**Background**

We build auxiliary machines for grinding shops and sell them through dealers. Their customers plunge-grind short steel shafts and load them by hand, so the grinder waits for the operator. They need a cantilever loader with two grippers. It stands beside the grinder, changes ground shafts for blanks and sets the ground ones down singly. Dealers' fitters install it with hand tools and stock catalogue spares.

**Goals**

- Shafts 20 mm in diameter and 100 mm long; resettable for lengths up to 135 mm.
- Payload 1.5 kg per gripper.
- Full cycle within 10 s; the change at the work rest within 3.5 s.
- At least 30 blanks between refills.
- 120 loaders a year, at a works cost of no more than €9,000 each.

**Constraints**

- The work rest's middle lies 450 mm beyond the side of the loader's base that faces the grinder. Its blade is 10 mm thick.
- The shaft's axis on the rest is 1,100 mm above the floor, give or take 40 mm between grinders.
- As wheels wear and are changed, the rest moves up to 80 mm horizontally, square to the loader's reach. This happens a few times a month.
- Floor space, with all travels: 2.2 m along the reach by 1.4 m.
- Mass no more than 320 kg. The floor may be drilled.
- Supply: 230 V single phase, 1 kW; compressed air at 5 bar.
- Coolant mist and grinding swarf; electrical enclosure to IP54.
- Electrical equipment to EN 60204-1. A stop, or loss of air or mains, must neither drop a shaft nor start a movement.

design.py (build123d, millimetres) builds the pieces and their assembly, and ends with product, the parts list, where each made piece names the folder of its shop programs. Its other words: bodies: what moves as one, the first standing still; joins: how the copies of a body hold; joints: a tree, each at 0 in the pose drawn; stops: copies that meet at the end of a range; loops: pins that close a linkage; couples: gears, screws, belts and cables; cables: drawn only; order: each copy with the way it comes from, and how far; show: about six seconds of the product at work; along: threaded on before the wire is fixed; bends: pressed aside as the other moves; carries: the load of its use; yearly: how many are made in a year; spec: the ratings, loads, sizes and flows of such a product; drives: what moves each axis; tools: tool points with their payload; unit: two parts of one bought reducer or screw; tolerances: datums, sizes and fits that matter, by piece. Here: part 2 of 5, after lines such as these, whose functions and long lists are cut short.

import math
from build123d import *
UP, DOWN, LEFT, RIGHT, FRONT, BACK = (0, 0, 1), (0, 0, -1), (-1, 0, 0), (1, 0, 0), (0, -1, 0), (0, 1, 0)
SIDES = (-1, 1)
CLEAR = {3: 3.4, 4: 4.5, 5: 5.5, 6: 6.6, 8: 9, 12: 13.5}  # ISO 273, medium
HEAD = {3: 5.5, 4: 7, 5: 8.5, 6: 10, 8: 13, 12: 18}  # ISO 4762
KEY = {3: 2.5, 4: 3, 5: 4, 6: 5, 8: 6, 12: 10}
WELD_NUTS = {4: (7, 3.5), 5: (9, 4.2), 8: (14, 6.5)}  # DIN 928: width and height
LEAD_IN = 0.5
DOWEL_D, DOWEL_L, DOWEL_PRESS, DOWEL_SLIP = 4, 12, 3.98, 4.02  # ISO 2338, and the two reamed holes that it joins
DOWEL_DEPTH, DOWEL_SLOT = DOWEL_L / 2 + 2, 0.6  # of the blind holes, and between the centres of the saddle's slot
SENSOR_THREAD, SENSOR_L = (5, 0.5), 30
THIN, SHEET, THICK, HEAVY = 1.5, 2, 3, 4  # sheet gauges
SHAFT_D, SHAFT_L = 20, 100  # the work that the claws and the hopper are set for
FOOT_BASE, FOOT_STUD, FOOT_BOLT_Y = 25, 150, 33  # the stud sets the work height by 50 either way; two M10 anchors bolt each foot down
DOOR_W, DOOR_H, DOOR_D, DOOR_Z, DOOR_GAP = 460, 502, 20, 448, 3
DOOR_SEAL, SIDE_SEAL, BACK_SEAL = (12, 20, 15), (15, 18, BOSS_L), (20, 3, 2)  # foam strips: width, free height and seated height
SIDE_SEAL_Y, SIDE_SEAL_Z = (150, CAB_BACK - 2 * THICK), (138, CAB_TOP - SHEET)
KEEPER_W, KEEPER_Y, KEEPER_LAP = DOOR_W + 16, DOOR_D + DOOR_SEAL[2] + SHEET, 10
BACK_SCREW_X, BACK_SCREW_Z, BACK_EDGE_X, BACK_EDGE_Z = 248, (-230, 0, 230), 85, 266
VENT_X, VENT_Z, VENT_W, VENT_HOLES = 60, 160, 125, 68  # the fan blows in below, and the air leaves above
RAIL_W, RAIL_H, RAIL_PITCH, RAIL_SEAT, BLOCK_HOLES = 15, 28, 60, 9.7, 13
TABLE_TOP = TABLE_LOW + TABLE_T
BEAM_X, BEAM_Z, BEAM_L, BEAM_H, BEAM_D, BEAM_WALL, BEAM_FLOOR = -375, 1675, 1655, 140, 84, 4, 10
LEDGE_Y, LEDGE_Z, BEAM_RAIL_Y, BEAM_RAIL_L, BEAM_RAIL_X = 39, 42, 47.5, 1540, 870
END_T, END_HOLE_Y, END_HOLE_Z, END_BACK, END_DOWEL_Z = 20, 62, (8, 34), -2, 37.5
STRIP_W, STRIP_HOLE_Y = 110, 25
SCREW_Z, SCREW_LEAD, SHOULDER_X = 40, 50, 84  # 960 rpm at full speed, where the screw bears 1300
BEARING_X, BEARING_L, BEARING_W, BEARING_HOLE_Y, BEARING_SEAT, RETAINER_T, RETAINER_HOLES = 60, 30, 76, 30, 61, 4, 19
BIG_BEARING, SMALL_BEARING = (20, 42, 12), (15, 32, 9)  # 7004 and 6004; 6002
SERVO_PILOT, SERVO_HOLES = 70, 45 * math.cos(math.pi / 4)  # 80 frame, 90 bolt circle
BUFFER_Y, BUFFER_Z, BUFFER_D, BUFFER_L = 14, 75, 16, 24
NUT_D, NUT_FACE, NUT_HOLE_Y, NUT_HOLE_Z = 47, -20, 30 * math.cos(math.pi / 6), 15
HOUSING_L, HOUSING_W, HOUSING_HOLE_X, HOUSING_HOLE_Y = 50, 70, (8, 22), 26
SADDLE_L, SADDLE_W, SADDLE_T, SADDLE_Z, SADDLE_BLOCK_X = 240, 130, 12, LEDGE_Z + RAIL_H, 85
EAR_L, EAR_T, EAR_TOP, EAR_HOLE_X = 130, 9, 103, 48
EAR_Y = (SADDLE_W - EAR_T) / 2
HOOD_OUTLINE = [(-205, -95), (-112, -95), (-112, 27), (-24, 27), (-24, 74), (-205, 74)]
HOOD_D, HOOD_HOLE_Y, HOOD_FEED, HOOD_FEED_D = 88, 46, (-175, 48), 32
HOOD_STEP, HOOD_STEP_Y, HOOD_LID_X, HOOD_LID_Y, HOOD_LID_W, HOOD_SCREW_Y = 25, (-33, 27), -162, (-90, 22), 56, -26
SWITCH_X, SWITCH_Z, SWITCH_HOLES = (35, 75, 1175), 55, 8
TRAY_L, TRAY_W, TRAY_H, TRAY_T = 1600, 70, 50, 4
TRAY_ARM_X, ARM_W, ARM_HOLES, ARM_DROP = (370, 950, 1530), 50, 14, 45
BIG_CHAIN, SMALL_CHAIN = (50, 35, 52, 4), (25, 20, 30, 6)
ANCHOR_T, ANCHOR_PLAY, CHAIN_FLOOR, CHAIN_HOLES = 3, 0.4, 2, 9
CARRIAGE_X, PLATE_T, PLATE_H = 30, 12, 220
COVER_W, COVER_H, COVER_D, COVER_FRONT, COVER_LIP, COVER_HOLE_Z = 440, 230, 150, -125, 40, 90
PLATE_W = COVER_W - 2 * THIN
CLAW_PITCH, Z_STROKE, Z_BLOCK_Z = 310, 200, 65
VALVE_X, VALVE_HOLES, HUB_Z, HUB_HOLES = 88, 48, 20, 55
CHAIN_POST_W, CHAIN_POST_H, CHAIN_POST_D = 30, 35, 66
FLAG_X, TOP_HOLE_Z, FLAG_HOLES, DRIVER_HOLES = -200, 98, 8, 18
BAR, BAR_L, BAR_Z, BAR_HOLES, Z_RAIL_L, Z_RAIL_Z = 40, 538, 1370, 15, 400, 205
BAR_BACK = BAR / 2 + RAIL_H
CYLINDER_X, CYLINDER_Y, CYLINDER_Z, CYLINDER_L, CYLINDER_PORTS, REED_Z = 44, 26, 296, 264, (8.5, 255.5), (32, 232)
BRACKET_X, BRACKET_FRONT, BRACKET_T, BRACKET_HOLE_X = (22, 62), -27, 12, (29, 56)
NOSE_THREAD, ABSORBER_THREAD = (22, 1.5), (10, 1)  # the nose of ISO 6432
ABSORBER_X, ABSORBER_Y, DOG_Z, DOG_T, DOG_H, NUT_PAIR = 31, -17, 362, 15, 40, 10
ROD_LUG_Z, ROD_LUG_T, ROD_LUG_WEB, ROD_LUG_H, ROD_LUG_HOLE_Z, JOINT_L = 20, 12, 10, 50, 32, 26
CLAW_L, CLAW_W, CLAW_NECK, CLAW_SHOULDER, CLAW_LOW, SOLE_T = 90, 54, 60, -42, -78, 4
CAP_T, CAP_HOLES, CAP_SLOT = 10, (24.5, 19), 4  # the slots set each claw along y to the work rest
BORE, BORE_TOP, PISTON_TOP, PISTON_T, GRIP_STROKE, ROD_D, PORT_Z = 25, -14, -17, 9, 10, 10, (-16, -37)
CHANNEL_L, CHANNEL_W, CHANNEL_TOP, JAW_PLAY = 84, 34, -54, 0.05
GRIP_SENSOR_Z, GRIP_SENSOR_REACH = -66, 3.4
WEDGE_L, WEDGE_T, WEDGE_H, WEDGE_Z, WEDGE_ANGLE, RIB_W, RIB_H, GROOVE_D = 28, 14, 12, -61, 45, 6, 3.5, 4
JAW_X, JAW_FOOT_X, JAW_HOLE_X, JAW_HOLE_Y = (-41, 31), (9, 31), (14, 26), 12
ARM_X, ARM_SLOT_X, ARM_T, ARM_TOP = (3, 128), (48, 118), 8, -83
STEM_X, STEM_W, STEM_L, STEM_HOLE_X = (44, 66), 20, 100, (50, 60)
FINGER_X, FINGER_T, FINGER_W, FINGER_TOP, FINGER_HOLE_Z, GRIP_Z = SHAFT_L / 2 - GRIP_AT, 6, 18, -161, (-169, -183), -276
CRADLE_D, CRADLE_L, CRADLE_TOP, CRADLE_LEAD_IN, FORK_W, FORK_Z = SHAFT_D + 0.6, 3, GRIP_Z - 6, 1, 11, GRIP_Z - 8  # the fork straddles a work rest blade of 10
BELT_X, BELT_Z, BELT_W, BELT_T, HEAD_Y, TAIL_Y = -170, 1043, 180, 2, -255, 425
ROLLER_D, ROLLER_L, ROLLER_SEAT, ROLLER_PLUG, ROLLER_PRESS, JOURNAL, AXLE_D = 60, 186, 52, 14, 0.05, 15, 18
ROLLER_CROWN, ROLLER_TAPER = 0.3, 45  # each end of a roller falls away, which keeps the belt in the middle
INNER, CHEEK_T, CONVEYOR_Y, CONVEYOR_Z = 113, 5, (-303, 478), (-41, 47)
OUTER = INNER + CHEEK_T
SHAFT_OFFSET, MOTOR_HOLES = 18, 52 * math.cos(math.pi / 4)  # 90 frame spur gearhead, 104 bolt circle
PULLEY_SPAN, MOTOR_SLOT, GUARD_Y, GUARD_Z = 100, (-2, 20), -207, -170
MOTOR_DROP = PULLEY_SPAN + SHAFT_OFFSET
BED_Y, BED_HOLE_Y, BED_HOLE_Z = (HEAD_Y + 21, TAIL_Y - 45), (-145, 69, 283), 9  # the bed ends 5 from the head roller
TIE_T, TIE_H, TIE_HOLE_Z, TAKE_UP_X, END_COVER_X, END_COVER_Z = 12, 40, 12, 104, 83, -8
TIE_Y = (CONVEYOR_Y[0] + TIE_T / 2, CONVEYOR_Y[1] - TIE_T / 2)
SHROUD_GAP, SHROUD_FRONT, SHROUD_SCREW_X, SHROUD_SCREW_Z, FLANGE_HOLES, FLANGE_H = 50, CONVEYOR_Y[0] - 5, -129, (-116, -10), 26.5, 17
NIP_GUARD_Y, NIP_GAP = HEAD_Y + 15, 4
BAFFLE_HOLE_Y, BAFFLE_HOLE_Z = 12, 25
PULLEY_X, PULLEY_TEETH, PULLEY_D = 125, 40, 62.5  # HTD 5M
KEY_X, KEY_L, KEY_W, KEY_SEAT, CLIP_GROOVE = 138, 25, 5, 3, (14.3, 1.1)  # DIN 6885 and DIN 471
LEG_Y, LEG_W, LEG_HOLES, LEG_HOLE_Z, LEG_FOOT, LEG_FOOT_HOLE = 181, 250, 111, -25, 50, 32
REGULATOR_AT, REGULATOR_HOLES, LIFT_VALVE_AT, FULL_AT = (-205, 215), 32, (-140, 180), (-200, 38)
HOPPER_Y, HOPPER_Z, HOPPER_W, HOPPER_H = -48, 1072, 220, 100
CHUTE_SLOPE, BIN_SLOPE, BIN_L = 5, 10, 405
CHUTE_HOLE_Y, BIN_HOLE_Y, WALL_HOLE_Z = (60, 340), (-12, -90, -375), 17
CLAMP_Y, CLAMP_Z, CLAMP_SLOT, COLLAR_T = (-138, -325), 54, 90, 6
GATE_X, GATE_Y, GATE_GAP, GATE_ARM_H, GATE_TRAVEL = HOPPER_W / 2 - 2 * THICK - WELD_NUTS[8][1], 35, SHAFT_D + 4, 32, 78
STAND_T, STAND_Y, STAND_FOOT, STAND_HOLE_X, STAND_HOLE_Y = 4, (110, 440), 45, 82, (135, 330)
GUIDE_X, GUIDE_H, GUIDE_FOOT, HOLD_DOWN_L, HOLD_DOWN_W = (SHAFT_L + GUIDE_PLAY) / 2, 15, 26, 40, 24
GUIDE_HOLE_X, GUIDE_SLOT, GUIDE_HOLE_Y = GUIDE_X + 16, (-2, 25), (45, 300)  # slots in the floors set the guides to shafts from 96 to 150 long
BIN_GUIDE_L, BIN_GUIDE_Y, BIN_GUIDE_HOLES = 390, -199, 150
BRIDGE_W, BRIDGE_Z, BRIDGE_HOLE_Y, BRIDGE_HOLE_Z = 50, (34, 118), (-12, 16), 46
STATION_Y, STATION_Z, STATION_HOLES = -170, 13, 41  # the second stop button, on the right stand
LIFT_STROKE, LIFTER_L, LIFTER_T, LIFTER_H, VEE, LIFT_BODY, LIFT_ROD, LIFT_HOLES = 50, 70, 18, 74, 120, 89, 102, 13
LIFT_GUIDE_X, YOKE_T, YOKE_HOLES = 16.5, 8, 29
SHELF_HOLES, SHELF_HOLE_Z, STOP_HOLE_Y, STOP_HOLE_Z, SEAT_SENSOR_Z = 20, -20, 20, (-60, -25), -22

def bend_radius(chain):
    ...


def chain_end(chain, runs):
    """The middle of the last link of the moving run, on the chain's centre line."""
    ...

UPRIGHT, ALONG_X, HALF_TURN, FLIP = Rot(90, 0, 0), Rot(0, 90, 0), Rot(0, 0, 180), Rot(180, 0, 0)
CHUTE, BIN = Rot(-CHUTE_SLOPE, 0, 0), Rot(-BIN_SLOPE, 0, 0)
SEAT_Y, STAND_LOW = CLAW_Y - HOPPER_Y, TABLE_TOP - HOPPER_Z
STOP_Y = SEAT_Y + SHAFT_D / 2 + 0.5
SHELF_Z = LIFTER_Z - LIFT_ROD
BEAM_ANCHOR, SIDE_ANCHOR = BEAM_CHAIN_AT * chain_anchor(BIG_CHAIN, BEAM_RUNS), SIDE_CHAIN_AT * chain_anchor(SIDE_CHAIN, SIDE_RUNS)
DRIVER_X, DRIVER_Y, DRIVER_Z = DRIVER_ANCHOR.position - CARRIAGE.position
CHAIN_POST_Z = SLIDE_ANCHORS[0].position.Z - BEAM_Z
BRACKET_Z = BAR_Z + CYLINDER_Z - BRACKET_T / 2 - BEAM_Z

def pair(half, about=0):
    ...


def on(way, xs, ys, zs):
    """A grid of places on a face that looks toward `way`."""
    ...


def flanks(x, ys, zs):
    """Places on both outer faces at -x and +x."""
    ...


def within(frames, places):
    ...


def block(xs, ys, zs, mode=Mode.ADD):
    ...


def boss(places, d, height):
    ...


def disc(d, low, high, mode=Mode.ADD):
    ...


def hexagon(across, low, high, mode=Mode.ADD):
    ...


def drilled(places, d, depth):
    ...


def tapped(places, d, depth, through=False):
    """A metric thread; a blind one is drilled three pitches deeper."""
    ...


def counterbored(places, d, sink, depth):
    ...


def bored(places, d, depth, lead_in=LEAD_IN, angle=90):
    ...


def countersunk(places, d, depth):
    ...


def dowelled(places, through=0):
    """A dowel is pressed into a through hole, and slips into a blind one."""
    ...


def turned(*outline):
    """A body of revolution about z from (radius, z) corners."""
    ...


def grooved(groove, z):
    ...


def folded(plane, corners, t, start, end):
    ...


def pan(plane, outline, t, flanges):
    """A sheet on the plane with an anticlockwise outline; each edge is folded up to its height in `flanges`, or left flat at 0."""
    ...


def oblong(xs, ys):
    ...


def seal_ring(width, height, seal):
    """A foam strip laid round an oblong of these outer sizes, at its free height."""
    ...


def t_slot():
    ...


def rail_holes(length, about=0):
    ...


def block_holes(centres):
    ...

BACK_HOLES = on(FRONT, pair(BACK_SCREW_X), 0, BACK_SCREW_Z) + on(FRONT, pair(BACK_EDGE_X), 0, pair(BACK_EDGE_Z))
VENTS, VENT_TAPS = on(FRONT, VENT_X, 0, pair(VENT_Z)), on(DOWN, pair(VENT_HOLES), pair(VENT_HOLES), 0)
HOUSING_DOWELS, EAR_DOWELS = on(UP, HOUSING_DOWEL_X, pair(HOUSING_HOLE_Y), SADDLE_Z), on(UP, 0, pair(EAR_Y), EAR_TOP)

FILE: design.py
def make_saddle():
    with BuildPart() as saddle:
        block(pair(SADDLE_L / 2), pair(SADDLE_W / 2), (0, SADDLE_T))
        for y in pair(EAR_Y):
            block(pair(EAR_L / 2), pair(EAR_T / 2, y), (SADDLE_T, EAR_TOP - SADDLE_Z))
        counterbored(on(UP, block_holes(pair(SADDLE_BLOCK_X)), block_holes(pair(BEAM_RAIL_Y)), SADDLE_T), 4, 4.5, SADDLE_T)
        counterbored(on(UP, HOUSING_HOLE_X, pair(HOUSING_HOLE_Y), SADDLE_T), 6, 6.5, SADDLE_T)
        tapped(on(UP, pair(EAR_HOLE_X), pair(EAR_Y), EAR_TOP - SADDLE_Z), 5, 15)
        dowelled(within(Pos(0, 0, SADDLE_T - SADDLE_Z), HOUSING_DOWELS), through=SADDLE_T)
        locating, clocking = within(Pos(0, 0, -SADDLE_Z), EAR_DOWELS)
        dowelled([locating])
        with BuildSketch(Plane(clocking)):  # a slot in line with both dowels: it clocks the plate, and leaves their distance free
            SlotCenterToCenter(DOWEL_SLOT, DOWEL_SLIP, rotation=90)
        extrude(amount=-DOWEL_DEPTH, mode=Mode.SUBTRACT)
    return saddle.part


def make_cover_strip():
    with BuildPart() as cover:
        block((-END_T, BEAM_L + END_T), pair(STRIP_W / 2), (0, THICK))
        block((-END_T, BEARING_X + BEARING_L), pair(BEAM_H / 2 - BEAM_WALL), (0, THICK))  # shuts both gaps over the coupling
        fillet(cover.edges().filter_by(Axis.Z), 2)
        drilled(on(UP, (-END_T / 2, BEAM_L + END_T / 2), pair(STRIP_HOLE_Y), THICK) + on(UP, BEARING_X + BEARING_L / 2, 0, THICK), CLEAR[4], THICK)
    return cover.part


def make_motor_hood():
    (left, low), (near, far) = HOOD_OUTLINE[0], HOOD_STEP_Y
    with BuildPart() as hood:
        pan(Plane.XY, HOOD_OUTLINE, SHEET, [0, 0, 0, 0, HOOD_D, HOOD_D])
        with BuildSketch(Plane.YZ.offset(left)):
            Polygon((low, HOOD_D - HOOD_STEP), (near, HOOD_D - HOOD_STEP), (far, HOOD_D), (low, HOOD_D), align=None)
        extrude(amount=SHEET, mode=Mode.SUBTRACT)
        for ys in ((HOOD_LID_Y[0] + 8, HOOD_SCREW_Y - 10), (HOOD_SCREW_Y + 10, HOOD_LID_Y[1] - 8)):  # hand holes for the servo's plugs
            block(pair(HOOD_LID_W / 2 - 8, HOOD_LID_X), ys, (0, SHEET), Mode.SUBTRACT)
        drilled(on(DOWN, HOOD_LID_X, HOOD_SCREW_Y, 0), CLEAR[5], SHEET)
        mirror(about=Plane.XY, mode=Mode.REPLACE)
    return hood.part


def make_hood_lid():
    with BuildPart() as lid:
        block(pair(HOOD_LID_W / 2, HOOD_LID_X), HOOD_LID_Y, (0, THIN))
        fillet(lid.edges().filter_by(Axis.Z), 3)
        drilled(on(UP, HOOD_LID_X, HOOD_SCREW_Y, THIN), CLEAR[5], THIN)
    return lid.part


def make_hood_back():
    (left, low), (near, far) = HOOD_OUTLINE[0], HOOD_STEP_Y
    with BuildPart() as back:
        with BuildSketch():
            Polygon((left, far), (left + HOOD_STEP, near), (left + HOOD_STEP, low), *HOOD_OUTLINE[1:], align=None)
            Polygon(*oblong((HOOD_OUTLINE[1][0], -2), pair(HOOD_HOLE_Y + 10)), align=None)
        extrude(amount=-SHEET)
        drilled(on(UP, -END_T / 2, pair(HOOD_HOLE_Y), 0), CLEAR[5], SHEET)
        drilled(on(UP, *HOOD_FEED, 0), HOOD_FEED_D, SHEET)
    return back.part


def make_chain_tray():
    with BuildPart() as tray:
        block((0, TRAY_L), pair(TRAY_W / 2), (0, TRAY_H))
        block((0, TRAY_L), pair(TRAY_W / 2 - TRAY_T), (TRAY_T, TRAY_H), Mode.SUBTRACT)
        for x in TRAY_ARM_X:
            countersunk(on(UP, pair(ARM_HOLES, x), 0, TRAY_T), 4, TRAY_T)
        tapped(on(UP, pair(CHAIN_HOLES, BEAM_ANCHOR.position.X - BEAM_X), 0, TRAY_T), 4, TRAY_T, through=True)
    return tray.part


def make_tray_arm():
    with BuildPart() as arm:
        folded(Plane.YZ, [(TRAY_W - 5, 0), (0, 0), (0, -ARM_DROP - 15)], HEAVY, *pair(ARM_W / 2))
        drilled(on(FRONT, pair(ARM_HOLES), 0, -ARM_DROP), CLEAR[5], HEAVY)
        tapped(on(UP, pair(ARM_HOLES), TRAY_W / 2, 0), 4, HEAVY, through=True)
    return arm.part


# ---------------------------------------------------------------- Carriage and slides

BRACKET_HOLES = [side * (CLAW_PITCH / 2 + x) for side in SIDES for x in BRACKET_HOLE_X]


def make_carriage_plate():
    with BuildPart() as plate:
        block(pair(PLATE_W / 2), (0, PLATE_T), pair(PLATE_H / 2))
        fillet(plate.edges().filter_by(Axis.Y), 3)
        drilled(on(FRONT, block_holes(pair(CLAW_PITCH / 2)), 0, block_holes(pair(Z_BLOCK_Z))), CLEAR[4], PLATE_T)
        drilled(on(FRONT, pair(EAR_HOLE_X), 0, pair(EAR_Y)) + on(FRONT, BRACKET_HOLES, 0, BRACKET_Z) + on(FRONT, 0, 0, pair(CHAIN_HOLES, CHAIN_POST_Z)), CLEAR[5], PLATE_T)
        tapped(on(FRONT, pair(VALVE_X), 0, pair(VALVE_HOLES)) + on(FRONT, 0, 0, pair(HUB_HOLES, HUB_Z)), 4, PLATE_T, through=True)
        tapped(on(FRONT, pair(FLAG_HOLES, FLAG_X) + pair(DRIVER_HOLES, DRIVER_X), 0, TOP_HOLE_Z), 5, PLATE_T, through=True)
        tapped(flanks(PLATE_W / 2, PLATE_T / 2, pair(COVER_HOLE_Z)), 4, 10)
        dowelled(on(FRONT, 0, 0, pair(EAR_Y)), through=PLATE_T)
    return plate.part


def make_carriage_cover():
    with BuildPart() as cover:
        pan(Plane.ZX, oblong(pair(COVER_H / 2), pair(COVER_W / 2)), THIN, [COVER_D, COVER_LIP] * 2)
        drilled(flanks(COVER_W / 2, PLATE_T / 2 - COVER_FRONT, pair(COVER_HOLE_Z)), CLEAR[4], THIN)
    return cover.part


def make_chain_driver():
    with BuildPart() as driver:
        folded(Plane.YZ, [(DRIVER_Y + BIG_CHAIN[2] / 2, DRIVER_Z), (PLATE_T, DRIVER_Z), (PLATE_T, TOP_HOLE_Z - 12)], HEAVY, *pair(DRIVER_HOLES + 10))
        drilled(on(FRONT, pair(DRIVER_HOLES), PLATE_T, TOP_HOLE_Z), CLEAR[5], HEAVY)
        tapped(on(UP, pair(CHAIN_HOLES), DRIVER_Y, DRIVER_Z), 4, HEAVY, through=True)
    return driver.part


def make_switch_flag():
    with BuildPart() as flag:
        folded(Plane.YZ, [(PLATE_T, TOP_HOLE_Z + 10), (PLATE_T, BEAM_H / 2 + 12), (60, BEAM_H / 2 + 12)], SHEET, *pair(2 * FLAG_HOLES))
        drilled(on(FRONT, pair(FLAG_HOLES), PLATE_T, TOP_HOLE_Z), CLEAR[5], SHEET)
    return flag.part


def make_chain_post():
    with BuildPart() as post:
        block(pair(CHAIN_POST_W / 2), (-CHAIN_POST_D, 0), pair(CHAIN_POST_H / 2))
        tapped(on(BACK, 0, 0, pair(CHAIN_HOLES)), 5, 10)
        tapped(on(RIGHT, CHAIN_POST_W / 2, -BAR_BACK, pair(CHAIN_HOLES)), 4, 9)
        tapped(on(LEFT, -CHAIN_POST_W / 2, -BAR_BACK, pair(CHAIN_HOLES)), 4, 9)
    return post.part


def make_cylinder_bracket():  # turned over for the left slide
    with BuildPart() as bracket:
        block(BRACKET_X, (BRACKET_FRONT, BAR_BACK), pair(BRACKET_T / 2))
        drilled(on(UP, CYLINDER_X, CYLINDER_Y, BRACKET_T / 2), NOSE_THREAD[0] + 0.2, BRACKET_T)
        tapped(on(UP, ABSORBER_X, ABSORBER_Y, BRACKET_T / 2), ABSORBER_THREAD[0], BRACKET_T, through=True)
        tapped(on(BACK, BRACKET_HOLE_X, BAR_BACK, 0), 5, 9.5)
    return bracket.part


def make_slide_bar():
    with BuildPart() as bar:
        with BuildSketch():
            RectangleRounded(BAR, BAR, 2)
            Circle(4.5, mode=Mode.SUBTRACT)
            with PolarLocations(0, 3, start_angle=90, angular_range=270):
                with Locations((0, BAR / 2)):
                    add(t_slot(), mode=Mode.SUBTRACT)
        extrude(amount=BAR_L)
        tapped(on(BACK, 0, BAR / 2, rail_holes(Z_RAIL_L, Z_RAIL_Z)), 4, 8)
        tapped(on(DOWN, pair(BAR_HOLES), pair(BAR_HOLES), 0), 4, 12)
    return bar.part


def make_right_rod_lug():
    with BuildPart() as lug:
        with BuildSketch() as foot:
            Polygon((BAR / 2, -10), (BAR / 2 + ROD_LUG_WEB, -10), (CYLINDER_X + 14, CYLINDER_Y - 12), (CYLINDER_X + 14, CYLINDER_Y + 13), (BAR / 2, CYLINDER_Y + 13), align=None)
            fillet(foot.vertices().group_by(Axis.X)[-1], 6)
            with Locations((CYLINDER_X, CYLINDER_Y + 10)):
                SlotCenterToCenter(20, CLEAR[8], rotation=90, mode=Mode.SUBTRACT)
        extrude(amount=ROD_LUG_T)
        block((BAR / 2, BAR / 2 + ROD_LUG_WEB), pair(10), (0, ROD_LUG_H))
        drilled(on(LEFT, BAR / 2, 0, pair(NUT_PAIR, ROD_LUG_HOLE_Z)), CLEAR[5], ROD_LUG_WEB)
    return lug.part


def make_left_rod_lug():
    with BuildPart() as lug:
        add(make_right_rod_lug())
        mirror(about=Plane.YZ, mode=Mode.REPLACE)
    return lug.part


def make_stop_dog():  # set along the bar's slot, it lands on the shock absorber
    with BuildPart() as dog:
        block((BAR / 2, BAR / 2 + DOG_T), (ABSORBER_Y - 6, 9), pair(DOG_H / 2))
        counterbored(on(RIGHT, BAR / 2 + DOG_T, 0, pair(NUT_PAIR)), 5, DOG_T - ROD_LUG_WEB, DOG_T)
    return dog.part


# ---------------------------------------------------------------- Claw

CLAW_TAPS, CLAW_PORTS, JAW_TAPS = on(UP, *map(pair, CAP_HOLES), -CAP_T), on(RIGHT, CLAW_NECK / 2, 0, PORT_Z), on(DOWN, JAW_HOLE_X, JAW_HOLE_Y, ARM_TOP)
# One sensor sees the first jaw fully open, the other sees the second shut on nothing; with a shaft in the claw, neither sees its jaw
GRIP_SENSOR_SEATS = on(RIGHT, CLAW_L / 2, pair(JAW_HOLE_Y), GRIP_SENSOR_Z)


def make_claw_cap():
    with BuildPart() as cap:
        with BuildSketch():
            Rectangle(CLAW_NECK, CLAW_W)
            with GridLocations(2 * CAP_HOLES[0], 2 * CAP_HOLES[1], 2, 2):
                SlotCenterToCenter(CAP_SLOT, CLEAR[4], rotation=90, mode=Mode.SUBTRACT)
        extrude(amount=-CAP_T)
        counterbored(on(DOWN, pair(BAR_HOLES), pair(BAR_HOLES), -CAP_T), 4, 4.5, CAP_T)
    return cap.part


def make_claw_body():
    with BuildPart() as body:
        block(pair(CLAW_L / 2), pair(CLAW_W / 2), (CLAW_LOW - SOLE_T, CLAW_SHOULDER))
        chamfer(body.edges().filter_by(Axis.Z), 3)
        block(pair(CLAW_NECK / 2), pair(CLAW_W / 2), (CLAW_SHOULDER, -CAP_T))
        block(pair(CHANNEL_L / 2), pair(CHANNEL_W / 2), (CLAW_LOW, CHANNEL_TOP), Mode.SUBTRACT)
        with BuildSketch(Plane.XY.offset(CLAW_LOW)):  # the jaws' feet come out below
            with PolarLocations(0, 2):
                with Locations(((sum(JAW_FOOT_X) + GRIP_STROKE) / 2, JAW_HOLE_Y)):
                    Rectangle(JAW_FOOT_X[1] - JAW_FOOT_X[0] + GRIP_STROKE + 1, (CHANNEL_W - WEDGE_T) / 2)
        extrude(amount=-SOLE_T, mode=Mode.SUBTRACT)
        disc(BORE, PISTON_TOP - PISTON_T - GRIP_STROKE, BORE_TOP, Mode.SUBTRACT)
        disc(20, CLAW_SHOULDER, BORE_TOP, Mode.SUBTRACT)
        disc(ROD_D, CHANNEL_TOP, BORE_TOP, Mode.SUBTRACT)
        drilled(CLAW_TAPS, 4, 12)
        drilled(GRIP_SENSOR_SEATS, SENSOR_THREAD[0], (CLAW_L - CHANNEL_L) / 2)
        drilled(CLAW_PORTS, 5, 6)
        drilled(CLAW_PORTS, 4.2, CLAW_NECK / 2)
    return body.part


def make_claw_piston():  # with the wedge, whose ribs draw the jaws
    with BuildPart() as piston:
        with Locations((0, 0, WEDGE_Z)):
            Box(WEDGE_L, WEDGE_T, WEDGE_H)
        for face in (Plane.XZ, Plane.XZ.rotated((0, 0, 180))):
            with BuildSketch(face.offset(WEDGE_T / 2)):
                with Locations((0, WEDGE_Z)):
                    Rectangle(2 * WEDGE_L, RIB_W - 2 * JAW_PLAY, rotation=-WEDGE_ANGLE)
                    Rectangle(WEDGE_L, WEDGE_H, mode=Mode.INTERSECT)
            extrude(amount=RIB_H)
        disc(ROD_D - 0.06, WEDGE_Z, BORE_TOP)
        disc(BORE - 0.08, PISTON_TOP - PISTON_T, PISTON_TOP)
    return piston.part


def make_jaw_carrier():
    inner, low = Plane.XZ.offset(-WEDGE_T / 2 - JAW_PLAY), CLAW_LOW + JAW_PLAY
    with BuildPart() as jaw:
        with BuildSketch(inner):
            Polygon(*oblong(JAW_X, (low, CHANNEL_TOP - JAW_PLAY)), align=None)
            Polygon(*oblong(JAW_FOOT_X, (ARM_TOP, low)), align=None)
        extrude(amount=2 * JAW_PLAY - (CHANNEL_W - WEDGE_T) / 2)
        with BuildSketch(inner):
            with Locations((0, WEDGE_Z)):
                Rectangle(2 * WEDGE_L, RIB_W, rotation=WEDGE_ANGLE)
        extrude(amount=-GROOVE_D, mode=Mode.SUBTRACT)
        drilled(JAW_TAPS, 4, 10)
    return jaw.part


def make_jaw_bar():
    with BuildPart() as bar:
        block(ARM_X, pair(18), (-ARM_T, 0))
        fillet(bar.edges().filter_by(Axis.Z), 2)
        with BuildSketch():
            SlotCenterPoint((sum(ARM_SLOT_X) / 2, 0), (ARM_SLOT_X[1], 0), CLEAR[5])
        extrude(amount=-ARM_T, mode=Mode.SUBTRACT)
        countersunk(on(DOWN, JAW_HOLE_X, JAW_HOLE_Y, -ARM_T), 4, ARM_T)
    return bar.part


def make_finger_stem():
    top = ARM_TOP - ARM_T
    with BuildPart() as stem:
        block(STEM_X, pair(STEM_W / 2), (top - STEM_L, top))
        block((STEM_X[0], FINGER_X + FINGER_T), pair(STEM_W / 2), (top - STEM_L, FINGER_TOP), Mode.SUBTRACT)
        tapped(on(UP, STEM_HOLE_X, 0, top), 5, 10)
        drilled(on(RIGHT, STEM_X[1], 0, FINGER_HOLE_Z), CLEAR[4], STEM_X[1] - FINGER_X)
    return stem.part


def make_finger():
    tip = GRIP_Z - SHAFT_D / 2 - 4
    with BuildPart() as finger:
        block((0, FINGER_T), pair(FINGER_W / 2), (tip, FINGER_TOP))
        block((-CRADLE_L, 0), pair(FINGER_W / 2), (tip, CRADLE_TOP))  # a cradle goes under the shaft's end
        bored(on(LEFT, -CRADLE_L, 0, GRIP_Z), CRADLE_D, CRADLE_L, CRADLE_LEAD_IN)
        with BuildSketch(Plane.YZ):
            SlotCenterPoint((0, tip), (0, FORK_Z), FORK_W)
        extrude(amount=FINGER_T, both=True, mode=Mode.SUBTRACT)
        tapped(on(LEFT, 0, 0, FINGER_HOLE_Z), 4, FINGER_T, through=True)
    return finger.part


# ---------------------------------------------------------------- Conveyor

def make_pedestal_leg():
    height = BELT_Z + LEG_HOLE_Z - TABLE_TOP
    with BuildPart() as leg:
        folded(Plane.XZ, [(-CHEEK_T, height + 14), (-CHEEK_T, 0), (LEG_FOOT, 0)], CHEEK_T, *pair(LEG_W / 2))
        with BuildSketch(Plane.YZ):
            with Locations((0, 112)):
                RectangleRounded(130, 150, 15)
        extrude(amount=-CHEEK_T, mode=Mode.SUBTRACT)
        drilled(on(RIGHT, 0, pair(LEG_HOLES), height) + on(DOWN, LEG_FOOT_HOLE, pair(LEG_HOLES), 0), CLEAR[8], CHEEK_T)
    return leg.part


def conveyor_cheek():
    with BuildPart() as cheek:
        with BuildSketch(Plane.YZ):
            Polygon(*oblong(CONVEYOR_Y, CONVEYOR_Z), align=None)
            with Locations((TAIL_Y - 8, 0)):
                SlotCenterToCenter(32, 12.3, mode=Mode.SUBTRACT)
        extrude(amount=CHEEK_T)
        drilled(on(LEFT, 0, BED_HOLE_Y, BED_HOLE_Z), CLEAR[5], CHEEK_T)
        drilled(on(LEFT, 0, TIE_Y, pair(TIE_HOLE_Z)), CLEAR[5], CHEEK_T)
        tapped(on(LEFT, 0, HEAD_Y, pair(FLANGE_HOLES)), 6, CHEEK_T, through=True)
        drilled(on(LEFT, 0, pair(LEG_HOLES, LEG_Y), LEG_HOLE_Z), CLEAR[8], CHEEK_T)
    return cheek.part


def make_drive_cheek():
    with BuildPart() as cheek:
        add(conveyor_cheek())
        block((0, CHEEK_T), (CONVEYOR_Y[0], GUARD_Y), (GUARD_Z, CONVEYOR_Z[0]))
        drilled(on(LEFT, 0, HEAD_Y, 0), JOURNAL + 5, CHEEK_T)
        with BuildSketch(Plane.YZ):  # the motor slides up until its belt goes over both pulleys' flanges, and down to tighten it
            with Locations((HEAD_Y, sum(MOTOR_SLOT) / 2 - MOTOR_DROP)):
                with GridLocations(2 * MOTOR_HOLES, 2 * MOTOR_HOLES, 2, 2):
                    SlotCenterToCenter(MOTOR_SLOT[1] - MOTOR_SLOT[0], CLEAR[6], rotation=90)
                with Locations((0, SHAFT_OFFSET)):
                    SlotCenterToCenter(MOTOR_SLOT[1] - MOTOR_SLOT[0], 34.5, rotation=90)
        extrude(amount=CHEEK_T, mode=Mode.SUBTRACT)
        tapped(on(LEFT, 0, GUARD_Y + BAFFLE_HOLE_Y, pair(BAFFLE_HOLE_Z)), 4, CHEEK_T, through=True)
    return cheek.part


def make_plain_cheek():
    with BuildPart() as cheek:
        add(conveyor_cheek())
        tapped(on(LEFT, 0, *FULL_AT), SENSOR_THREAD[0], CHEEK_T, through=True)
    return cheek.part


def make_belt_bed():
    with BuildPart() as bed:
        folded(Plane.XZ, [(INNER, 0), (INNER, ROLLER_D / 2), (-INNER, ROLLER_D / 2), (-INNER, 0)], SHEET, -BED_Y[1], -BED_Y[0])
        drilled(flanks(INNER, BED_HOLE_Y, BED_HOLE_Z), CLEAR[5], SHEET)
    return bed.part


def make_belt_baffle():  # it shuts the toothed belt in behind the shroud
    with BuildPart() as baffle:
        folded(Plane.XY, [(THIN - SHROUD_GAP, 0), (0, 0), (0, 2 * BAFFLE_HOLE_Y)], THIN, CONVEYOR_Z[0], CONVEYOR_Z[1] - THICK)
        drilled(on(RIGHT, 0, BAFFLE_HOLE_Y, pair(BAFFLE_HOLE_Z)), CLEAR[4], THIN)
    return baffle.part


def make_conveyor_tie():
    with BuildPart() as tie:
        Box(2 * INNER, TIE_T, TIE_H)
        tapped(flanks(INNER, 0, pair(TIE_HOLE_Z)), 5, 13)
        drilled(on(FRONT, pair(TAKE_UP_X), -TIE_T / 2, 0), CLEAR[6], TIE_T)
        tapped(on(FRONT, pair(END_COVER_X), -TIE_T / 2, END_COVER_Z), 5, TIE_T, through=True)
    return tie.part

def make_roller_tube():  # crowned
    half = [(ROLLER_D / 2, ROLLER_L / 2 - ROLLER_TAPER), (ROLLER_D / 2 - ROLLER_CROWN, ROLLER_L / 2), (0, ROLLER_L / 2)]
    with BuildPart() as tube:
        turned(*[(r, -z) for r, z in half[::-1]], *half)
        disc(ROLLER_SEAT - 2, *pair(ROLLER_L / 2), Mode.SUBTRACT)
        bored(on(UP, 0, 0, ROLLER_L / 2) + on(DOWN, 0, 0, -ROLLER_L / 2), ROLLER_SEAT, ROLLER_PLUG)
    return tube.part


def roller_plug():
    """The outline that is pressed into the roller's tube, to its shoulder; fits are masked for plating."""
    rim, face = (ROLLER_SEAT + ROLLER_PRESS) / 2, ROLLER_L / 2
    return [(0, face - ROLLER_PLUG), (rim - LEAD_IN, face - ROLLER_PLUG), (rim, face - ROLLER_PLUG + LEAD_IN), (rim, face)]


def roller_stub(end):
    journal, shoulder = (JOURNAL - 0.01) / 2, INNER - FLANGE_H  # g6
    with BuildPart() as stub:
        turned(*roller_plug(), (10, ROLLER_L / 2), (10, shoulder), (journal, shoulder), (journal, end - LEAD_IN), (journal - LEAD_IN, end), (0, end))
    return stub.part


def make_plain_stub():
    return roller_stub(INNER - 1)


def make_drive_stub():
    with BuildPart() as stub:
        add(roller_stub(PULLEY_X + 30))
        with BuildSketch(Plane.YZ.offset(JOURNAL / 2)):
            with Locations((0, KEY_X)):
                SlotOverall(KEY_L, KEY_W, rotation=90)
        extrude(amount=-KEY_SEAT, mode=Mode.SUBTRACT)
    return stub.part


def make_tail_hub():
    with BuildPart() as hub:
        turned(*roller_plug(), (0, ROLLER_L / 2))
        bored(on(UP, 0, 0, ROLLER_L / 2), SMALL_BEARING[1] - 0.02, SMALL_BEARING[2])  # N7
        drilled(on(UP, 0, 0, ROLLER_L / 2), 28, ROLLER_PLUG)
    return hub.part


def make_tail_axle():
    seat = ROLLER_L / 2 - SMALL_BEARING[2]
    half = [(AXLE_D / 2, seat), (JOURNAL / 2, seat), (JOURNAL / 2, INNER - 0.7), (JOURNAL / 2 - LEAD_IN, INNER - 0.2), (6, INNER - 0.2), (6, OUTER + 1.5), (6 - LEAD_IN, OUTER + 2), (0, OUTER + 2)]
    with BuildPart() as axle:
        turned(*[(r, -z) for r, z in half[::-1]], *half)
        for z in pair((ROLLER_L + CLIP_GROOVE[1]) / 2):
            grooved(CLIP_GROOVE, z)
        tapped(on(BACK, 0, JOURNAL / 2, pair(TAKE_UP_X)), 6, JOURNAL, through=True)
    return axle.part


def make_conveyor_shroud():
    (front, back), (low, top) = (SHROUD_FRONT, CONVEYOR_Y[1] + 3), CONVEYOR_Z
    depth = SHROUD_GAP + THIN
    with BuildPart() as shroud:
        pan(Plane.YZ, [(front, GUARD_Z), (GUARD_Y, GUARD_Z), (GUARD_Y, low), (back, low), (back, top), (front, top)], THIN, [depth, depth, 0, depth, depth, depth])
        with BuildSketch(Plane.YZ):
            with Locations(*[(y, low) for y in pair(LEG_HOLES, LEG_Y)]):
                RectangleRounded(48, 66, 6)
            with Locations((TAIL_Y - 12, 4)):
                SlotOverall(104, 14)
        extrude(amount=THIN, mode=Mode.SUBTRACT)
        drilled(on(LEFT, 0, BED_HOLE_Y, BED_HOLE_Z), CLEAR[5], THIN)
        drilled(on(FRONT, SHROUD_SCREW_X + OUTER + depth, front, SHROUD_SCREW_Z), CLEAR[4], THIN)
    return shroud.part


def make_shroud_strip():  # welded on the drive cheek's front edge, it takes the shroud's two front screws
    with BuildPart() as bar:
        block((SHROUD_SCREW_X - 9, -OUTER), (0, CHEEK_T), (SHROUD_SCREW_Z[0] - 10, SHROUD_SCREW_Z[1] + 10))
        tapped(on(FRONT, SHROUD_SCREW_X, 0, SHROUD_SCREW_Z), 4, CHEEK_T, through=True)
    return bar.part


def make_head_cover():  # its flap shuts the nip between belt and tie, and its lip stops the ground shafts
    top, reach = CONVEYOR_Z[1], NIP_GUARD_Y - CONVEYOR_Y[0]
    with BuildPart() as cover:
        block(pair(OUTER), (-THIN, 0), (-58, top - 3 * THIN))
        fillet(cover.edges().filter_by(Axis.Y), 2)
        folded(Plane.YZ, [(reach, ROLLER_D / 2 + BELT_T + NIP_GAP), (reach, top), (-THIN, top), (-THIN, 0)], THIN, *pair(INNER - 0.5))
        drilled(on(BACK, pair(END_COVER_X), 0, END_COVER_Z), CLEAR[5], THIN)
    return cover.part


def make_tail_cover():  # its lower flap guards the nip of the returning belt
    with BuildPart() as cover:
        folded(Plane.YZ, [(-150, CONVEYOR_Z[0] - 3), (THIN, CONVEYOR_Z[0] - 3), (THIN, CONVEYOR_Z[1] + 3), (-90, CONVEYOR_Z[1] + 3)], THIN, *pair(OUTER))
        drilled(on(FRONT, pair(END_COVER_X), 0, END_COVER_Z), CLEAR[5], THIN)
        drilled(on(FRONT, pair(TAKE_UP_X), 0, 0), HEAD[6] + 2, THIN)
    return cover.part


# ---------------------------------------------------------------- Hopper

WALL_X = HOPPER_W / 2
BRIDGE_HOLES = flanks(WALL_X, BRIDGE_HOLE_Y, BRIDGE_HOLE_Z)


def stand_holes(x):
    return within(CHUTE, flanks(x, CHUTE_HOLE_Y, WALL_HOLE_Z)) + within(BIN, flanks(x, BIN_HOLE_Y, WALL_HOLE_Z))


def clamp_places(x):
    return within(BIN, flanks(x, CLAMP_Y, CLAMP_Z))


def guide_slots(ys):
    with BuildSketch() as slots:
        with Locations(*on(UP, pair(GUIDE_HOLE_X + sum(GUIDE_SLOT) / 2), ys, 0)):
            SlotCenterToCenter(GUIDE_SLOT[1] - GUIDE_SLOT[0], CLEAR[5])
    return slots.sketch


def over_floor(y, height):
    """The point at y that lies so high over the underside of the hopper's floor."""
    return y, height - y * math.tan(math.radians(CHUTE_SLOPE if y > 0 else BIN_SLOPE))


def make_hopper_chute():
    length = (SEAT_Y - SHAFT_D / 2 - 1) / math.cos(math.radians(CHUTE_SLOPE))
    with BuildPart() as chute:
        folded(Plane.XZ, [(-WALL_X, 2 * HOPPER_H), (-WALL_X, 0), (WALL_X, 0), (WALL_X, 2 * HOPPER_H)], THICK, -length, 0)
        with BuildSketch(Plane.YZ):
            Polygon((0, HOPPER_H), (length, HOPPER_H + 10), (length, 2 * HOPPER_H), (0, 2 * HOPPER_H), align=None)
        extrude(amount=WALL_X, both=True, mode=Mode.SUBTRACT)
        drilled(flanks(WALL_X, CHUTE_HOLE_Y, WALL_HOLE_Z) + within(CHUTE.inverse(), BRIDGE_HOLES[1::2]), CLEAR[5], THICK)
        extrude(guide_slots(GUIDE_HOLE_Y), THICK, mode=Mode.SUBTRACT)
    return chute.part


def make_hopper_bin():
    lean = HOPPER_H * math.tan(math.radians(BIN_SLOPE - CHUTE_SLOPE))
    with BuildPart() as part:
        pan(Plane.XY, oblong(pair(WALL_X), (-BIN_L, -1)), THICK, [HOPPER_H, HOPPER_H, 0, HOPPER_H])
        with BuildSketch(Plane.YZ):
            Polygon((-1, 8), (-1, HOPPER_H), (-1 - lean, HOPPER_H), align=None)
            with Locations(*[(y + CLAMP_SLOT / 2, CLAMP_Z) for y in CLAMP_Y]):
                SlotCenterToCenter(CLAMP_SLOT, 8.5)
        extrude(amount=WALL_X, both=True, mode=Mode.SUBTRACT)
        drilled(flanks(WALL_X, BIN_HOLE_Y, WALL_HOLE_Z) + within(BIN.inverse(), BRIDGE_HOLES[::2]), CLEAR[5], THICK)
        extrude(guide_slots(pair(BIN_GUIDE_HOLES, BIN_GUIDE_Y)), THICK, mode=Mode.SUBTRACT)
    return part.part


def hopper_stand():
    (near, far), tip, lap = STAND_Y, 15 - BIN_L, 27
    with BuildPart() as stand:
        with BuildSketch(Plane.YZ.offset(WALL_X)):
            Polygon((near, STAND_LOW + 20), (far, STAND_LOW + 20), over_floor(far, lap), (0, lap), over_floor(tip, lap), over_floor(tip, -15), (near, -150), align=None)
            with Locations((255, -150)):
                RectangleRounded(190, 170, 15, mode=Mode.SUBTRACT)
        extrude(amount=STAND_T)
        folded(Plane.XZ, [(WALL_X - STAND_FOOT, STAND_LOW), (WALL_X + STAND_T, STAND_LOW), (WALL_X + STAND_T, STAND_LOW + 20)], STAND_T, -far, -near)
        drilled(on(DOWN, STAND_HOLE_X, STAND_HOLE_Y, STAND_LOW), CLEAR[8], STAND_T)
        drilled(stand_holes(WALL_X + STAND_T), CLEAR[5], STAND_T)
        drilled(on(LEFT, WALL_X, pair(SHELF_HOLES, SEAT_Y), SHELF_Z + SHELF_HOLE_Z) + on(LEFT, WALL_X, STOP_Y + STOP_HOLE_Y, STOP_HOLE_Z), CLEAR[5], STAND_T)
    return stand.part


def make_right_stand():
    with BuildPart() as stand:
        add(hopper_stand())
        tapped(on(LEFT, WALL_X, pair(STATION_HOLES, STATION_Y), STATION_Z), 4, STAND_T, through=True)
    return stand.part


def make_left_stand():
    with BuildPart() as stand:
        add(hopper_stand())
        mirror(about=Plane.YZ, mode=Mode.REPLACE)
    return stand.part


def guide_angle(first, last, holes):
    """A rail on the floor, lower than one blank, with its foot outward."""
    with BuildPart() as angle:
        folded(Plane.XZ, [(GUIDE_X, THICK + GUIDE_H), (GUIDE_X, THICK), (GUIDE_X + GUIDE_FOOT, THICK)], THICK, -last, -first)
        drilled(on(DOWN, GUIDE_HOLE_X, holes, THICK), CLEAR[5], THICK)
    return angle.part


def make_bin_guide():
    return guide_angle(*pair(BIN_GUIDE_L / 2), pair(BIN_GUIDE_HOLES))


def make_right_guide():  # its tab keeps the queue from riding up with the lifted blank
    last, outer, top = SEAT_Y - SHAFT_D / 2 - 4, GUIDE_X + THICK, 2 * THICK + SHAFT_D + 3
    with BuildPart() as guide:
        add(guide_angle(1, last, GUIDE_HOLE_Y))
        folded(Plane.XZ, [(outer, GUIDE_H), (outer, top), (outer - HOLD_DOWN_W, top)], THICK, -last, HOLD_DOWN_L - last)
    return guide.part


def make_left_guide():
    with BuildPart() as guide:
        add(make_right_guide())
        mirror(about=Plane.YZ, mode=Mode.REPLACE)
    return guide.part


def make_clamp_collar():
    with BuildPart() as collar:
        turned((CLEAR[8] / 2, 0), (24, 0), (24, COLLAR_T - 2), (22, COLLAR_T), (CLEAR[8] / 2, COLLAR_T))
    return collar.part


def make_gate_bridge():
    (low, top), x = BRIDGE_Z, WALL_X + THICK
    with BuildPart() as bridge:
        folded(Plane.XZ, [(x, low), (x, top), (-x, top), (-x, low)], THICK, *pair(BRIDGE_W / 2))
        drilled(flanks(x, BRIDGE_HOLE_Y, BRIDGE_HOLE_Z), CLEAR[5], THICK)
    return bridge.part


def make_layer_gate():  # it keeps a blank that lies on the layer out of the chute; slid down the bin's slots, its gap closes from 24 to 17
    floor = THICK + GATE_Y * math.tan(math.radians(BIN_SLOPE - CHUTE_SLOPE))
    with BuildPart() as gate:
        block(pair(GATE_X), (GATE_Y - THICK, GATE_Y), (floor + GATE_GAP, CLAMP_Z + GATE_ARM_H / 2))
    return gate.part


def make_gate_arm():  # the knobs clamp its weld nuts to the bin's wall
    with BuildPart() as arm:
        block((0, THICK), (CLAMP_Y[1] - GATE_ARM_H / 2, GATE_Y), pair(GATE_ARM_H / 2, CLAMP_Z))
        fillet(arm.edges().filter_by(Axis.X).group_by(Axis.Y)[0], 5)
        drilled(on(LEFT, 0, CLAMP_Y, CLAMP_Z), CLEAR[8], THICK)
    return arm.part


def make_lifter_shelf():
    with BuildPart() as shelf:
        folded(Plane.XZ, [(WALL_X, -30), (WALL_X, 0), (-WALL_X, 0), (-WALL_X, -30)], THICK, *pair(SHELF_HOLES + 15))
        drilled(on(UP, pair(LIFT_HOLES), pair(LIFT_HOLES), 0), CLEAR[5], THICK)
        drilled(flanks(WALL_X, pair(SHELF_HOLES), SHELF_HOLE_Z), CLEAR[5], THICK)
    return shelf.part


def make_blank_stop():
    with BuildPart() as stop:
        folded(Plane.XY, [(-WALL_X, 30), (-WALL_X, 0), (WALL_X, 0), (WALL_X, 30)], THICK, STOP_HOLE_Z[0] - 15, 10)
        drilled(flanks(WALL_X, STOP_HOLE_Y, STOP_HOLE_Z), CLEAR[5], THICK)
        tapped(on(FRONT, 0, 0, SEAT_SENSOR_Z), SENSOR_THREAD[0], THICK, through=True)
    return stop.part


def make_lifter_block():  # its front holds the next blank back
    half = LIFTER_T / 2
    with BuildPart() as lifter:
        with BuildSketch(Plane.YZ) as outline:
            Polygon((-half, 0), (half, 0), (half, LIFTER_H), (0, LIFTER_H - half / math.tan(math.radians(VEE / 2))), (-half, LIFTER_H), align=None)
            fillet(outline.vertices().sort_by_distance((0, LIFTER_H, 0))[0], 9.5)
        extrude(amount=LIFTER_L / 2, both=True)
        tapped(on(DOWN, pair(YOKE_HOLES), 0, 0), 6, 14)
    return lifter.part


# ---------------------------------------------------------------- Standard parts

def shank(d, length):
    return [(0, -length), (0.4 * d, -length), (d / 2, 0.1 * d - length)]


def make_cap_screw(d, length):  # ISO 4762
    with BuildPart() as screw:
        turned(*shank(d, length), (d / 2, 0), (HEAD[d] / 2, 0), (HEAD[d] / 2, 0.9 * d), (HEAD[d] / 2 - 0.1 * d, d), (0, d))
        hexagon(KEY[d], 0.45 * d, d, Mode.SUBTRACT)
    return screw.part


def make_button_screw(d, length):  # ISO 7380
    with BuildPart() as screw:
        with BuildSketch(Plane.XZ):
            with BuildLine():
                Polyline((0.4 * d, 0.55 * d), (0, 0.55 * d), *shank(d, length), (d / 2, 0), (0.95 * d, 0), (0.95 * d, 0.1 * d))
                RadiusArc((0.95 * d, 0.1 * d), (0.4 * d, 0.55 * d), -d)
            make_face()
        revolve(axis=Axis.Z)
        hexagon(KEY[d - 1], 0.15 * d, d, Mode.SUBTRACT)
    return screw.part


def make_sunk_screw(d, length):  # ISO 10642
    with BuildPart() as screw:
        turned(*shank(d, length), (d / 2, -0.62 * d), (1.12 * d, 0), (0, 0))
        hexagon(0.625 * d, -0.45 * d, 0, Mode.SUBTRACT)
    return screw.part


def make_set_screw(d, length):  # ISO 4026
    with BuildPart() as screw:
        turned(*shank(d, length), (d / 2, 0), (0, 0))
        hexagon(d / 2, -d / 2, 0, Mode.SUBTRACT)
    return screw.part


def make_pivot_screw():  # ISO 7379
    with BuildPart() as screw:
        turned(*shank(5, 9.5), (2.5, 0), (3, 0), (3, 10), (5, 10), (5, 14.5), (0, 14.5))
        hexagon(3, 12, 14.5, Mode.SUBTRACT)
    return screw.part


def make_clamp_knob():
    with BuildPart() as knob:
        turned(*shank(8, 20), (4, 0), (13, 0), (13, 9), (11, 11), (0, 11))
        drilled(within(Pos(0, 0, 11), PolarLocations(14, 10).locations), 5, 11)
    return knob.part


def make_nut(d, across, height):
    with BuildPart() as nut:
        hexagon(across, 0, height)
        Hole(d / 2)
    return nut.part


def make_lock_nut():  # ISO 7040
    with BuildPart() as nut:
        hexagon(13, 0, 6.8)
        turned((0, 6.8), (6.1, 6.8), (5.2, 9.2), (0, 9.2))
        Hole(4)
    return nut.part


def make_weld_nut(d):
    across, height = WELD_NUTS[d]
    with BuildPart() as nut:
        block(pair(across / 2), pair(across / 2), (0, height))
        Hole(d / 2)
    return nut.part


def make_ring(bore, outside, width):
    with BuildPart() as ring:
        disc(outside, 0, width)
        Hole(bore / 2)
    return ring.part


def make_race(bearing, outer):
    bore, outside, width = bearing
    split = bore + 0.32 * (outside - bore)
    with BuildPart() as race:
        add(make_ring(split + 0.1, outside, width) if outer else make_ring(bore, split, width))
        chamfer(race.edges().filter_by(GeomType.CIRCLE).group_by(SortBy.RADIUS)[-1 if outer else 0], LEAD_IN)
    return race.part


CIRCLIPS = {15: (14.3, 1, 2.2, 3.6, 3.4, 3.3, 1.7), 20: (19, 1.2, 2.6, 4, 4, 3.6, 2)}  # DIN 471


def make_circlip(d):
    groove, thickness, back, lug, lug_w, gap, hole = CIRCLIPS[d]
    inner, across = groove / 2, (gap + lug_w) / 2
    with BuildPart() as clip:
        with BuildSketch() as flat:
            with Locations((0, 0.2 * back)):
                Circle(inner + 0.8 * back)
            with Locations(*[(x, -0.6 * inner) for x in pair(across)]):
                Rectangle(lug_w, inner + lug, align=(Align.CENTER, Align.MAX))
            Circle(inner + lug, mode=Mode.INTERSECT)
            Circle(inner, mode=Mode.SUBTRACT)
            Rectangle(gap, inner + 2 * lug, align=(Align.CENTER, Align.MAX), mode=Mode.SUBTRACT)
            fillet(flat.vertices(), 0.15 * back)
            with Locations(*[(x, -math.sqrt((inner + lug - hole) ** 2 - across ** 2)) for x in pair(across)]):
                Circle(hole / 2, mode=Mode.SUBTRACT)
        extrude(amount=thickness)
    return clip.part


def make_dowel():  # ISO 2338
    with BuildPart() as pin:
        disc(DOWEL_D, 0, DOWEL_L)
        chamfer(pin.edges().filter_by(GeomType.CIRCLE), 0.4)
    return pin.part


def make_key():  # DIN 6885
    with BuildPart() as key:
        with BuildSketch(Plane.YZ.offset(JOURNAL / 2 - KEY_SEAT)):
            SlotOverall(KEY_L, KEY_W, rotation=90)
        extrude(amount=KEY_W)
    return key.part


def make_slot_nut(d):
    with BuildPart() as nut:
        with BuildSketch(Plane.XZ):
            half = [(4.3, -6.4), (6.7, -4), (6.7, 0), (3.9, 0), (3.9, 1.2)]
            Polygon(*half, *[(-x, z) for x, z in half[::-1]], align=None)
        extrude(amount=8, both=True)
        Hole(d / 2)
    return nut.part


def make_standoff(d, across, length, stud):
    with BuildPart() as standoff:
        hexagon(across, 0, length)
        disc(d, -stud, 0)
        drilled(on(UP, 0, 0, length), d, 2 * d)
    return standoff.part


# ---------------------------------------------------------------- Bought units

def make_levelling_foot():
    bolts = on(UP, 0, pair(FOOT_BOLT_Y), FOOT_BASE)
    with BuildPart() as foot:
        turned((0, 0), (46, 0), (46, 12), (40, 19), (14, FOOT_BASE), (8, FOOT_BASE), (8, FOOT_BASE + FOOT_STUD), (0, FOOT_BASE + FOOT_STUD))
        hexagon(22, FOOT_BASE, 38)
        drilled(bolts, 11, FOOT_BASE)
        drilled(bolts, 18, 8)
    return foot.part


def make_door_gasket():
    return seal_ring(*[size - 2 * KEEPER_LAP + 2 * DOOR_SEAL[0] for size in (DOOR_W, DOOR_H)], DOOR_SEAL)


def make_side_gasket():
    return seal_ring(*[high - low for low, high in (SIDE_SEAL_Y, SIDE_SEAL_Z)], SIDE_SEAL)


def make_back_gasket():
    with BuildPart() as gasket:
        add(seal_ring(2 * BACK_SCREW_X + BACK_SEAL[0], 2 * BACK_EDGE_Z + BACK_SEAL[0], BACK_SEAL))
        drilled(within(UPRIGHT.inverse() * Pos(0, -BACK_SEAL[1], 0), BACK_HOLES), CLEAR[5], BACK_SEAL[1])
    return gasket.part


def make_vent(depth):  # a louvred frame for a filter mat
    with BuildPart() as vent:
        block(pair(75), pair(75), (0, 14))
        block(pair(VENT_W / 2 - 0.5), pair(VENT_W / 2 - 0.5), (-depth, 0))
        block(pair(59), pair(59), (0, 10), Mode.SUBTRACT)
        disc(114, -depth, 0, Mode.SUBTRACT)
        with Locations((0, 0, 12)):
            with GridLocations(1, 13, 1, 9):
                Box(114, 7, 4, mode=Mode.SUBTRACT)
        drilled(VENT_TAPS, 4, 10)
    return vent.part


def make_filter_fan():
    with BuildPart() as fan:
        add(make_vent(60))
        disc(50, -60, -25)
        with Locations((0, 0, -58)):
            with PolarLocations(0, 2, angular_range=180):
                Box(116, 6, 4)
    return fan.part


def make_filter_mat():
    with BuildPart() as mat:
        block(pair(59), pair(59), (0, 10))
    return mat.part


def rail_section(play):
    half = [(7.5 + play, 0), (7.5 + play, 6.8), (5.5 + play, 8.7), (5.5 + play, 10.2), (7.5 + play, 12), (7.5 + play, 15 + play)]
    with BuildSketch(Plane.YZ) as section:
        Polygon(*half, *[(-y, z) for y, z in half[::-1]], align=None)
    return section.sketch


def make_rail(length):
    with BuildPart() as rail:
        extrude(rail_section(0), length / 2, both=True)
        counterbored(on(UP, rail_holes(length), 0, 15), 4, 15 - RAIL_SEAT, 15)
    return rail.part


BLOCK_TAPS = on(UP, pair(BLOCK_HOLES), pair(BLOCK_HOLES), RAIL_H)


def make_rail_block():
    with BuildPart() as part:
        block(pair(19.7), pair(17), (4.3, RAIL_H))
        block(pair(30.7), pair(16.5), (4.3, RAIL_H - 1))  # return caps and wipers
        extrude(rail_section(0.1), 31, both=True, mode=Mode.SUBTRACT)
        drilled(BLOCK_TAPS, 4, 6)
    return part.part


def make_ball_screw():  # its ends are machined to order
    end = BEAM_L - SHOULDER_X
    with BuildPart() as screw:
        turned((0, -64), (8, -64), (8.5, -63.5), (8.5, -38), (10, -38), (10, 0), (12.5, 0), (12.5, end), (10, end), (10, end + 15.5), (9.5, end + 16), (0, end + 16))
        grooved((19, 1.3), end + BIG_BEARING[2] + 0.65)  # DIN 471
        block((-9, -7.5), pair(5), (-64, -40), Mode.SUBTRACT)  # a flat for the coupling's set screw
    return screw.part


def make_ball_nut():
    with BuildPart() as nut:
        disc(74, -12, 0)
        block(pair(28), pair(37), (-12, 0), Mode.INTERSECT)
        disc(NUT_D - 0.04, 0, 45)
        Hole(12.7)
        drilled(on(UP, pair(NUT_HOLE_Z), pair(NUT_HOLE_Y), 0), CLEAR[6], 12)
    return nut.part


def make_bearing_nut():
    with BuildPart() as nut:
        turned((10, 0), (13, 0), (13, 2), (16, 2), (16, 12), (10, 12))
        with PolarLocations(16, 4):
            Box(4, 4, 24, mode=Mode.SUBTRACT)
    return nut.part


COUPLING_TAPS = on(LEFT, -20, 0, (9, 41))


def make_coupling():
    with BuildPart() as coupling:
        turned((9.5, 0), (20, 0), (20, 18), (17, 18), (17, 32), (20, 32), (20, 50), (8.5, 50), (8.5, 23), (9.5, 23))
        drilled(COUPLING_TAPS, 5, 15)
    return coupling.part


def make_servo():
    """80 frame: the flange lies on z = 0, the body below it, the sockets toward +y."""
    with BuildPart() as servo:
        with BuildSketch() as frame:
            Rectangle(80, 80)
            chamfer(frame.vertices(), 3)
        extrude(amount=-105)
        with BuildSketch(Plane.XY.offset(-8)):
            with GridLocations(72, 72, 2, 2):
                RectangleRounded(20, 20, 5)
        extrude(amount=-97, mode=Mode.SUBTRACT)
        disc(72, -135, -105)  # encoder
        disc(SERVO_PILOT - 0.04, 0, 3)
        block((-22, -2), (38, 60), (-100, -75))
        block((2, 20), (30, 52), (-122, -106))
        drilled(on(UP, pair(SERVO_HOLES), pair(SERVO_HOLES), 0), 6, 8)
        drilled(on(UP, 0, 0, 3), 19.2, 63)
    return servo.part


def make_servo_shaft():
    with BuildPart() as shaft:
        turned((0, -59.9), (9.5, -59.9), (9.5, 34.5), (9, 35), (0, 35))
        block((-10, -8.5), pair(5), (13, 35), Mode.SUBTRACT)
    return shaft.part


def make_buffer():
    with BuildPart() as buffer:
        turned(*shank(5, 8), (2.5, 0), (BUFFER_D / 2, 0), (BUFFER_D / 2, BUFFER_L - 2), (BUFFER_D / 2 - 2, BUFFER_L), (0, BUFFER_L))
    return buffer.part


def make_limit_switch():
    with BuildPart() as switch:
        block(pair(14), (-16, 10), (0, 10))
        counterbored(on(UP, pair(SWITCH_HOLES), 0, 10), 3, 4, 10)
    return switch.part


def make_barrel_sensor(reach):
    with BuildPart() as sensor:
        disc(SENSOR_THREAD[0], -reach, SENSOR_L - reach)
        hexagon(8, 0, 2.5)
    return sensor.part


def make_drag_chain(chain, runs, floor):
    """The bend lies about z and both runs go toward -x; the moving end has its floor inside (-1) or outside (1) the loop."""
    pitch, height, width, bent = chain
    radius, wall = bend_radius(chain), width / 16
    pins = [Vector(-k * pitch, -radius) for k in range(runs[0], 0, -1)]
    pins += [Vector(0, -radius).rotate(Axis.Z, 180 * k / bent) for k in range(bent + 1)]
    pins += [Vector(-k * pitch, radius) for k in range(1, runs[1] + 1)]
    links = [Plane((a + b) / 2, b - a, UP).location for a, b in zip(pins, pins[1:])]
    end, seat = chain_end(chain, runs).position, radius + floor * height / 2
    with BuildPart() as part:
        for layer in (0, 1):
            with BuildSketch(*[Plane.XY.offset(z) for z in pair(width / 2 - (layer + 0.5) * wall)]):
                with Locations(*links[layer::2]):
                    SlotCenterToCenter(pitch, height - layer)
                if not layer:
                    with Locations(*pins):
                        Circle(height / 7, mode=Mode.SUBTRACT)
            extrude(amount=wall / 2, both=True)
        with BuildSketch():
            with Locations(*links[:-1]):
                with GridLocations(1, height - 4, 1, 2):
                    Rectangle(0.45 * pitch, 2)
        extrude(amount=width / 2 - wall, both=True)
        block(pair(CHAIN_HOLES + 6, end.X), (seat, seat - floor * CHAIN_FLOOR), pair(width / 2 - wall))
        drilled(on((0, floor, 0), pair(CHAIN_HOLES, end.X), seat, 0), CLEAR[5], CHAIN_FLOOR)
        drilled([link * Pos(0, 0, width / 2) for link in (links[0], links[-1])], height / 4 + ANCHOR_PLAY, width)  # for the brackets' studs
    return part.part


def make_chain_anchor(chain):  # its two studs snap into the chain's end link
    _, height, width, _ = chain
    with BuildPart() as anchor:
        block(pair(17), pair(width / 2 + 2.5), (0, height))
        block(pair(17), pair(width / 2 + ANCHOR_PLAY), (ANCHOR_T, height), Mode.SUBTRACT)
        countersunk(on(UP, pair(CHAIN_HOLES), 0, ANCHOR_T), 4, ANCHOR_T)
        for side in SIDES:
            boss(on((0, -side, 0), 0, side * (width / 2 + ANCHOR_PLAY), ANCHOR_T + ANCHOR_PLAY + height / 2), height / 4, ANCHOR_PLAY + width / 32)
    return anchor.part


CYLINDER_TAPS = on(FRONT, 0, -14, CYLINDER_PORTS)


def make_slide_cylinder():  # ISO 6432, nose down
    with BuildPart() as barrel:
        turned((5.05, -22), (11, -22), (11, 0), (15, 0), (15, 17), (13.25, 17), (13.25, CYLINDER_L - 17), (15, CYLINDER_L - 17), (15, CYLINDER_L), (0, CYLINDER_L),
               (0, 38 + Z_STROKE), (12.5, 38 + Z_STROKE), (12.5, 26), (5.05, 26))
        block(pair(15), (-15, -14), (0, CYLINDER_L), Mode.SUBTRACT)
        drilled(CYLINDER_TAPS, 9.73, 7)  # G1/8
    return barrel.part


def make_slide_rod():
    with BuildPart() as rod:
        turned((0, -50 - Z_STROKE), (4.5, -50 - Z_STROKE), (5, -49.5 - Z_STROKE), (5, 26), (12.45, 26), (12.45, 38), (0, 38))
    return rod.part


def make_floating_joint():
    with BuildPart() as joint:
        turned(*shank(8, 22), (4, 0), (11, 0), (11, 14), (0, 14))
        hexagon(17, 14, JOINT_L)
        drilled(on(UP, 0, 0, JOINT_L), 10, 14)
    return joint.part


def make_shock_absorber():
    top = DOG_Z - DOG_H / 2 - CYLINDER_Z
    with BuildPart() as absorber:
        turned(*shank(10, 20), (5, top - 6), (4, top - 6), (4, top), (0, top))
        hexagon(13, 0, 3)
    return absorber.part


def make_reed_switch():
    with BuildPart() as switch:
        disc(29, -4, 4)
        block(pair(4), (-20, -12), pair(11))
        Hole(13.25)
        block(pair(15), (4.5, 15), pair(4), Mode.SUBTRACT)
    return switch.part


def make_air_elbow(thread, body, reach):
    """The stud points down z and the tube leaves toward +y."""
    with BuildPart() as elbow:
        disc(thread, -4, 0)
        hexagon(body - 1, 0, 4)
        disc(body, 4, reach + body / 2 + 1)
        boss(on(BACK, 0, 0, reach), body - 2, 16)
    return elbow.part


def make_lift_throttle():
    with BuildPart() as throttle:
        add(make_air_elbow(5, 9, 9))
        hexagon(7, 14.5, 17)  # the needle and its lock nut
        disc(5, 17, 24)
    return throttle.part
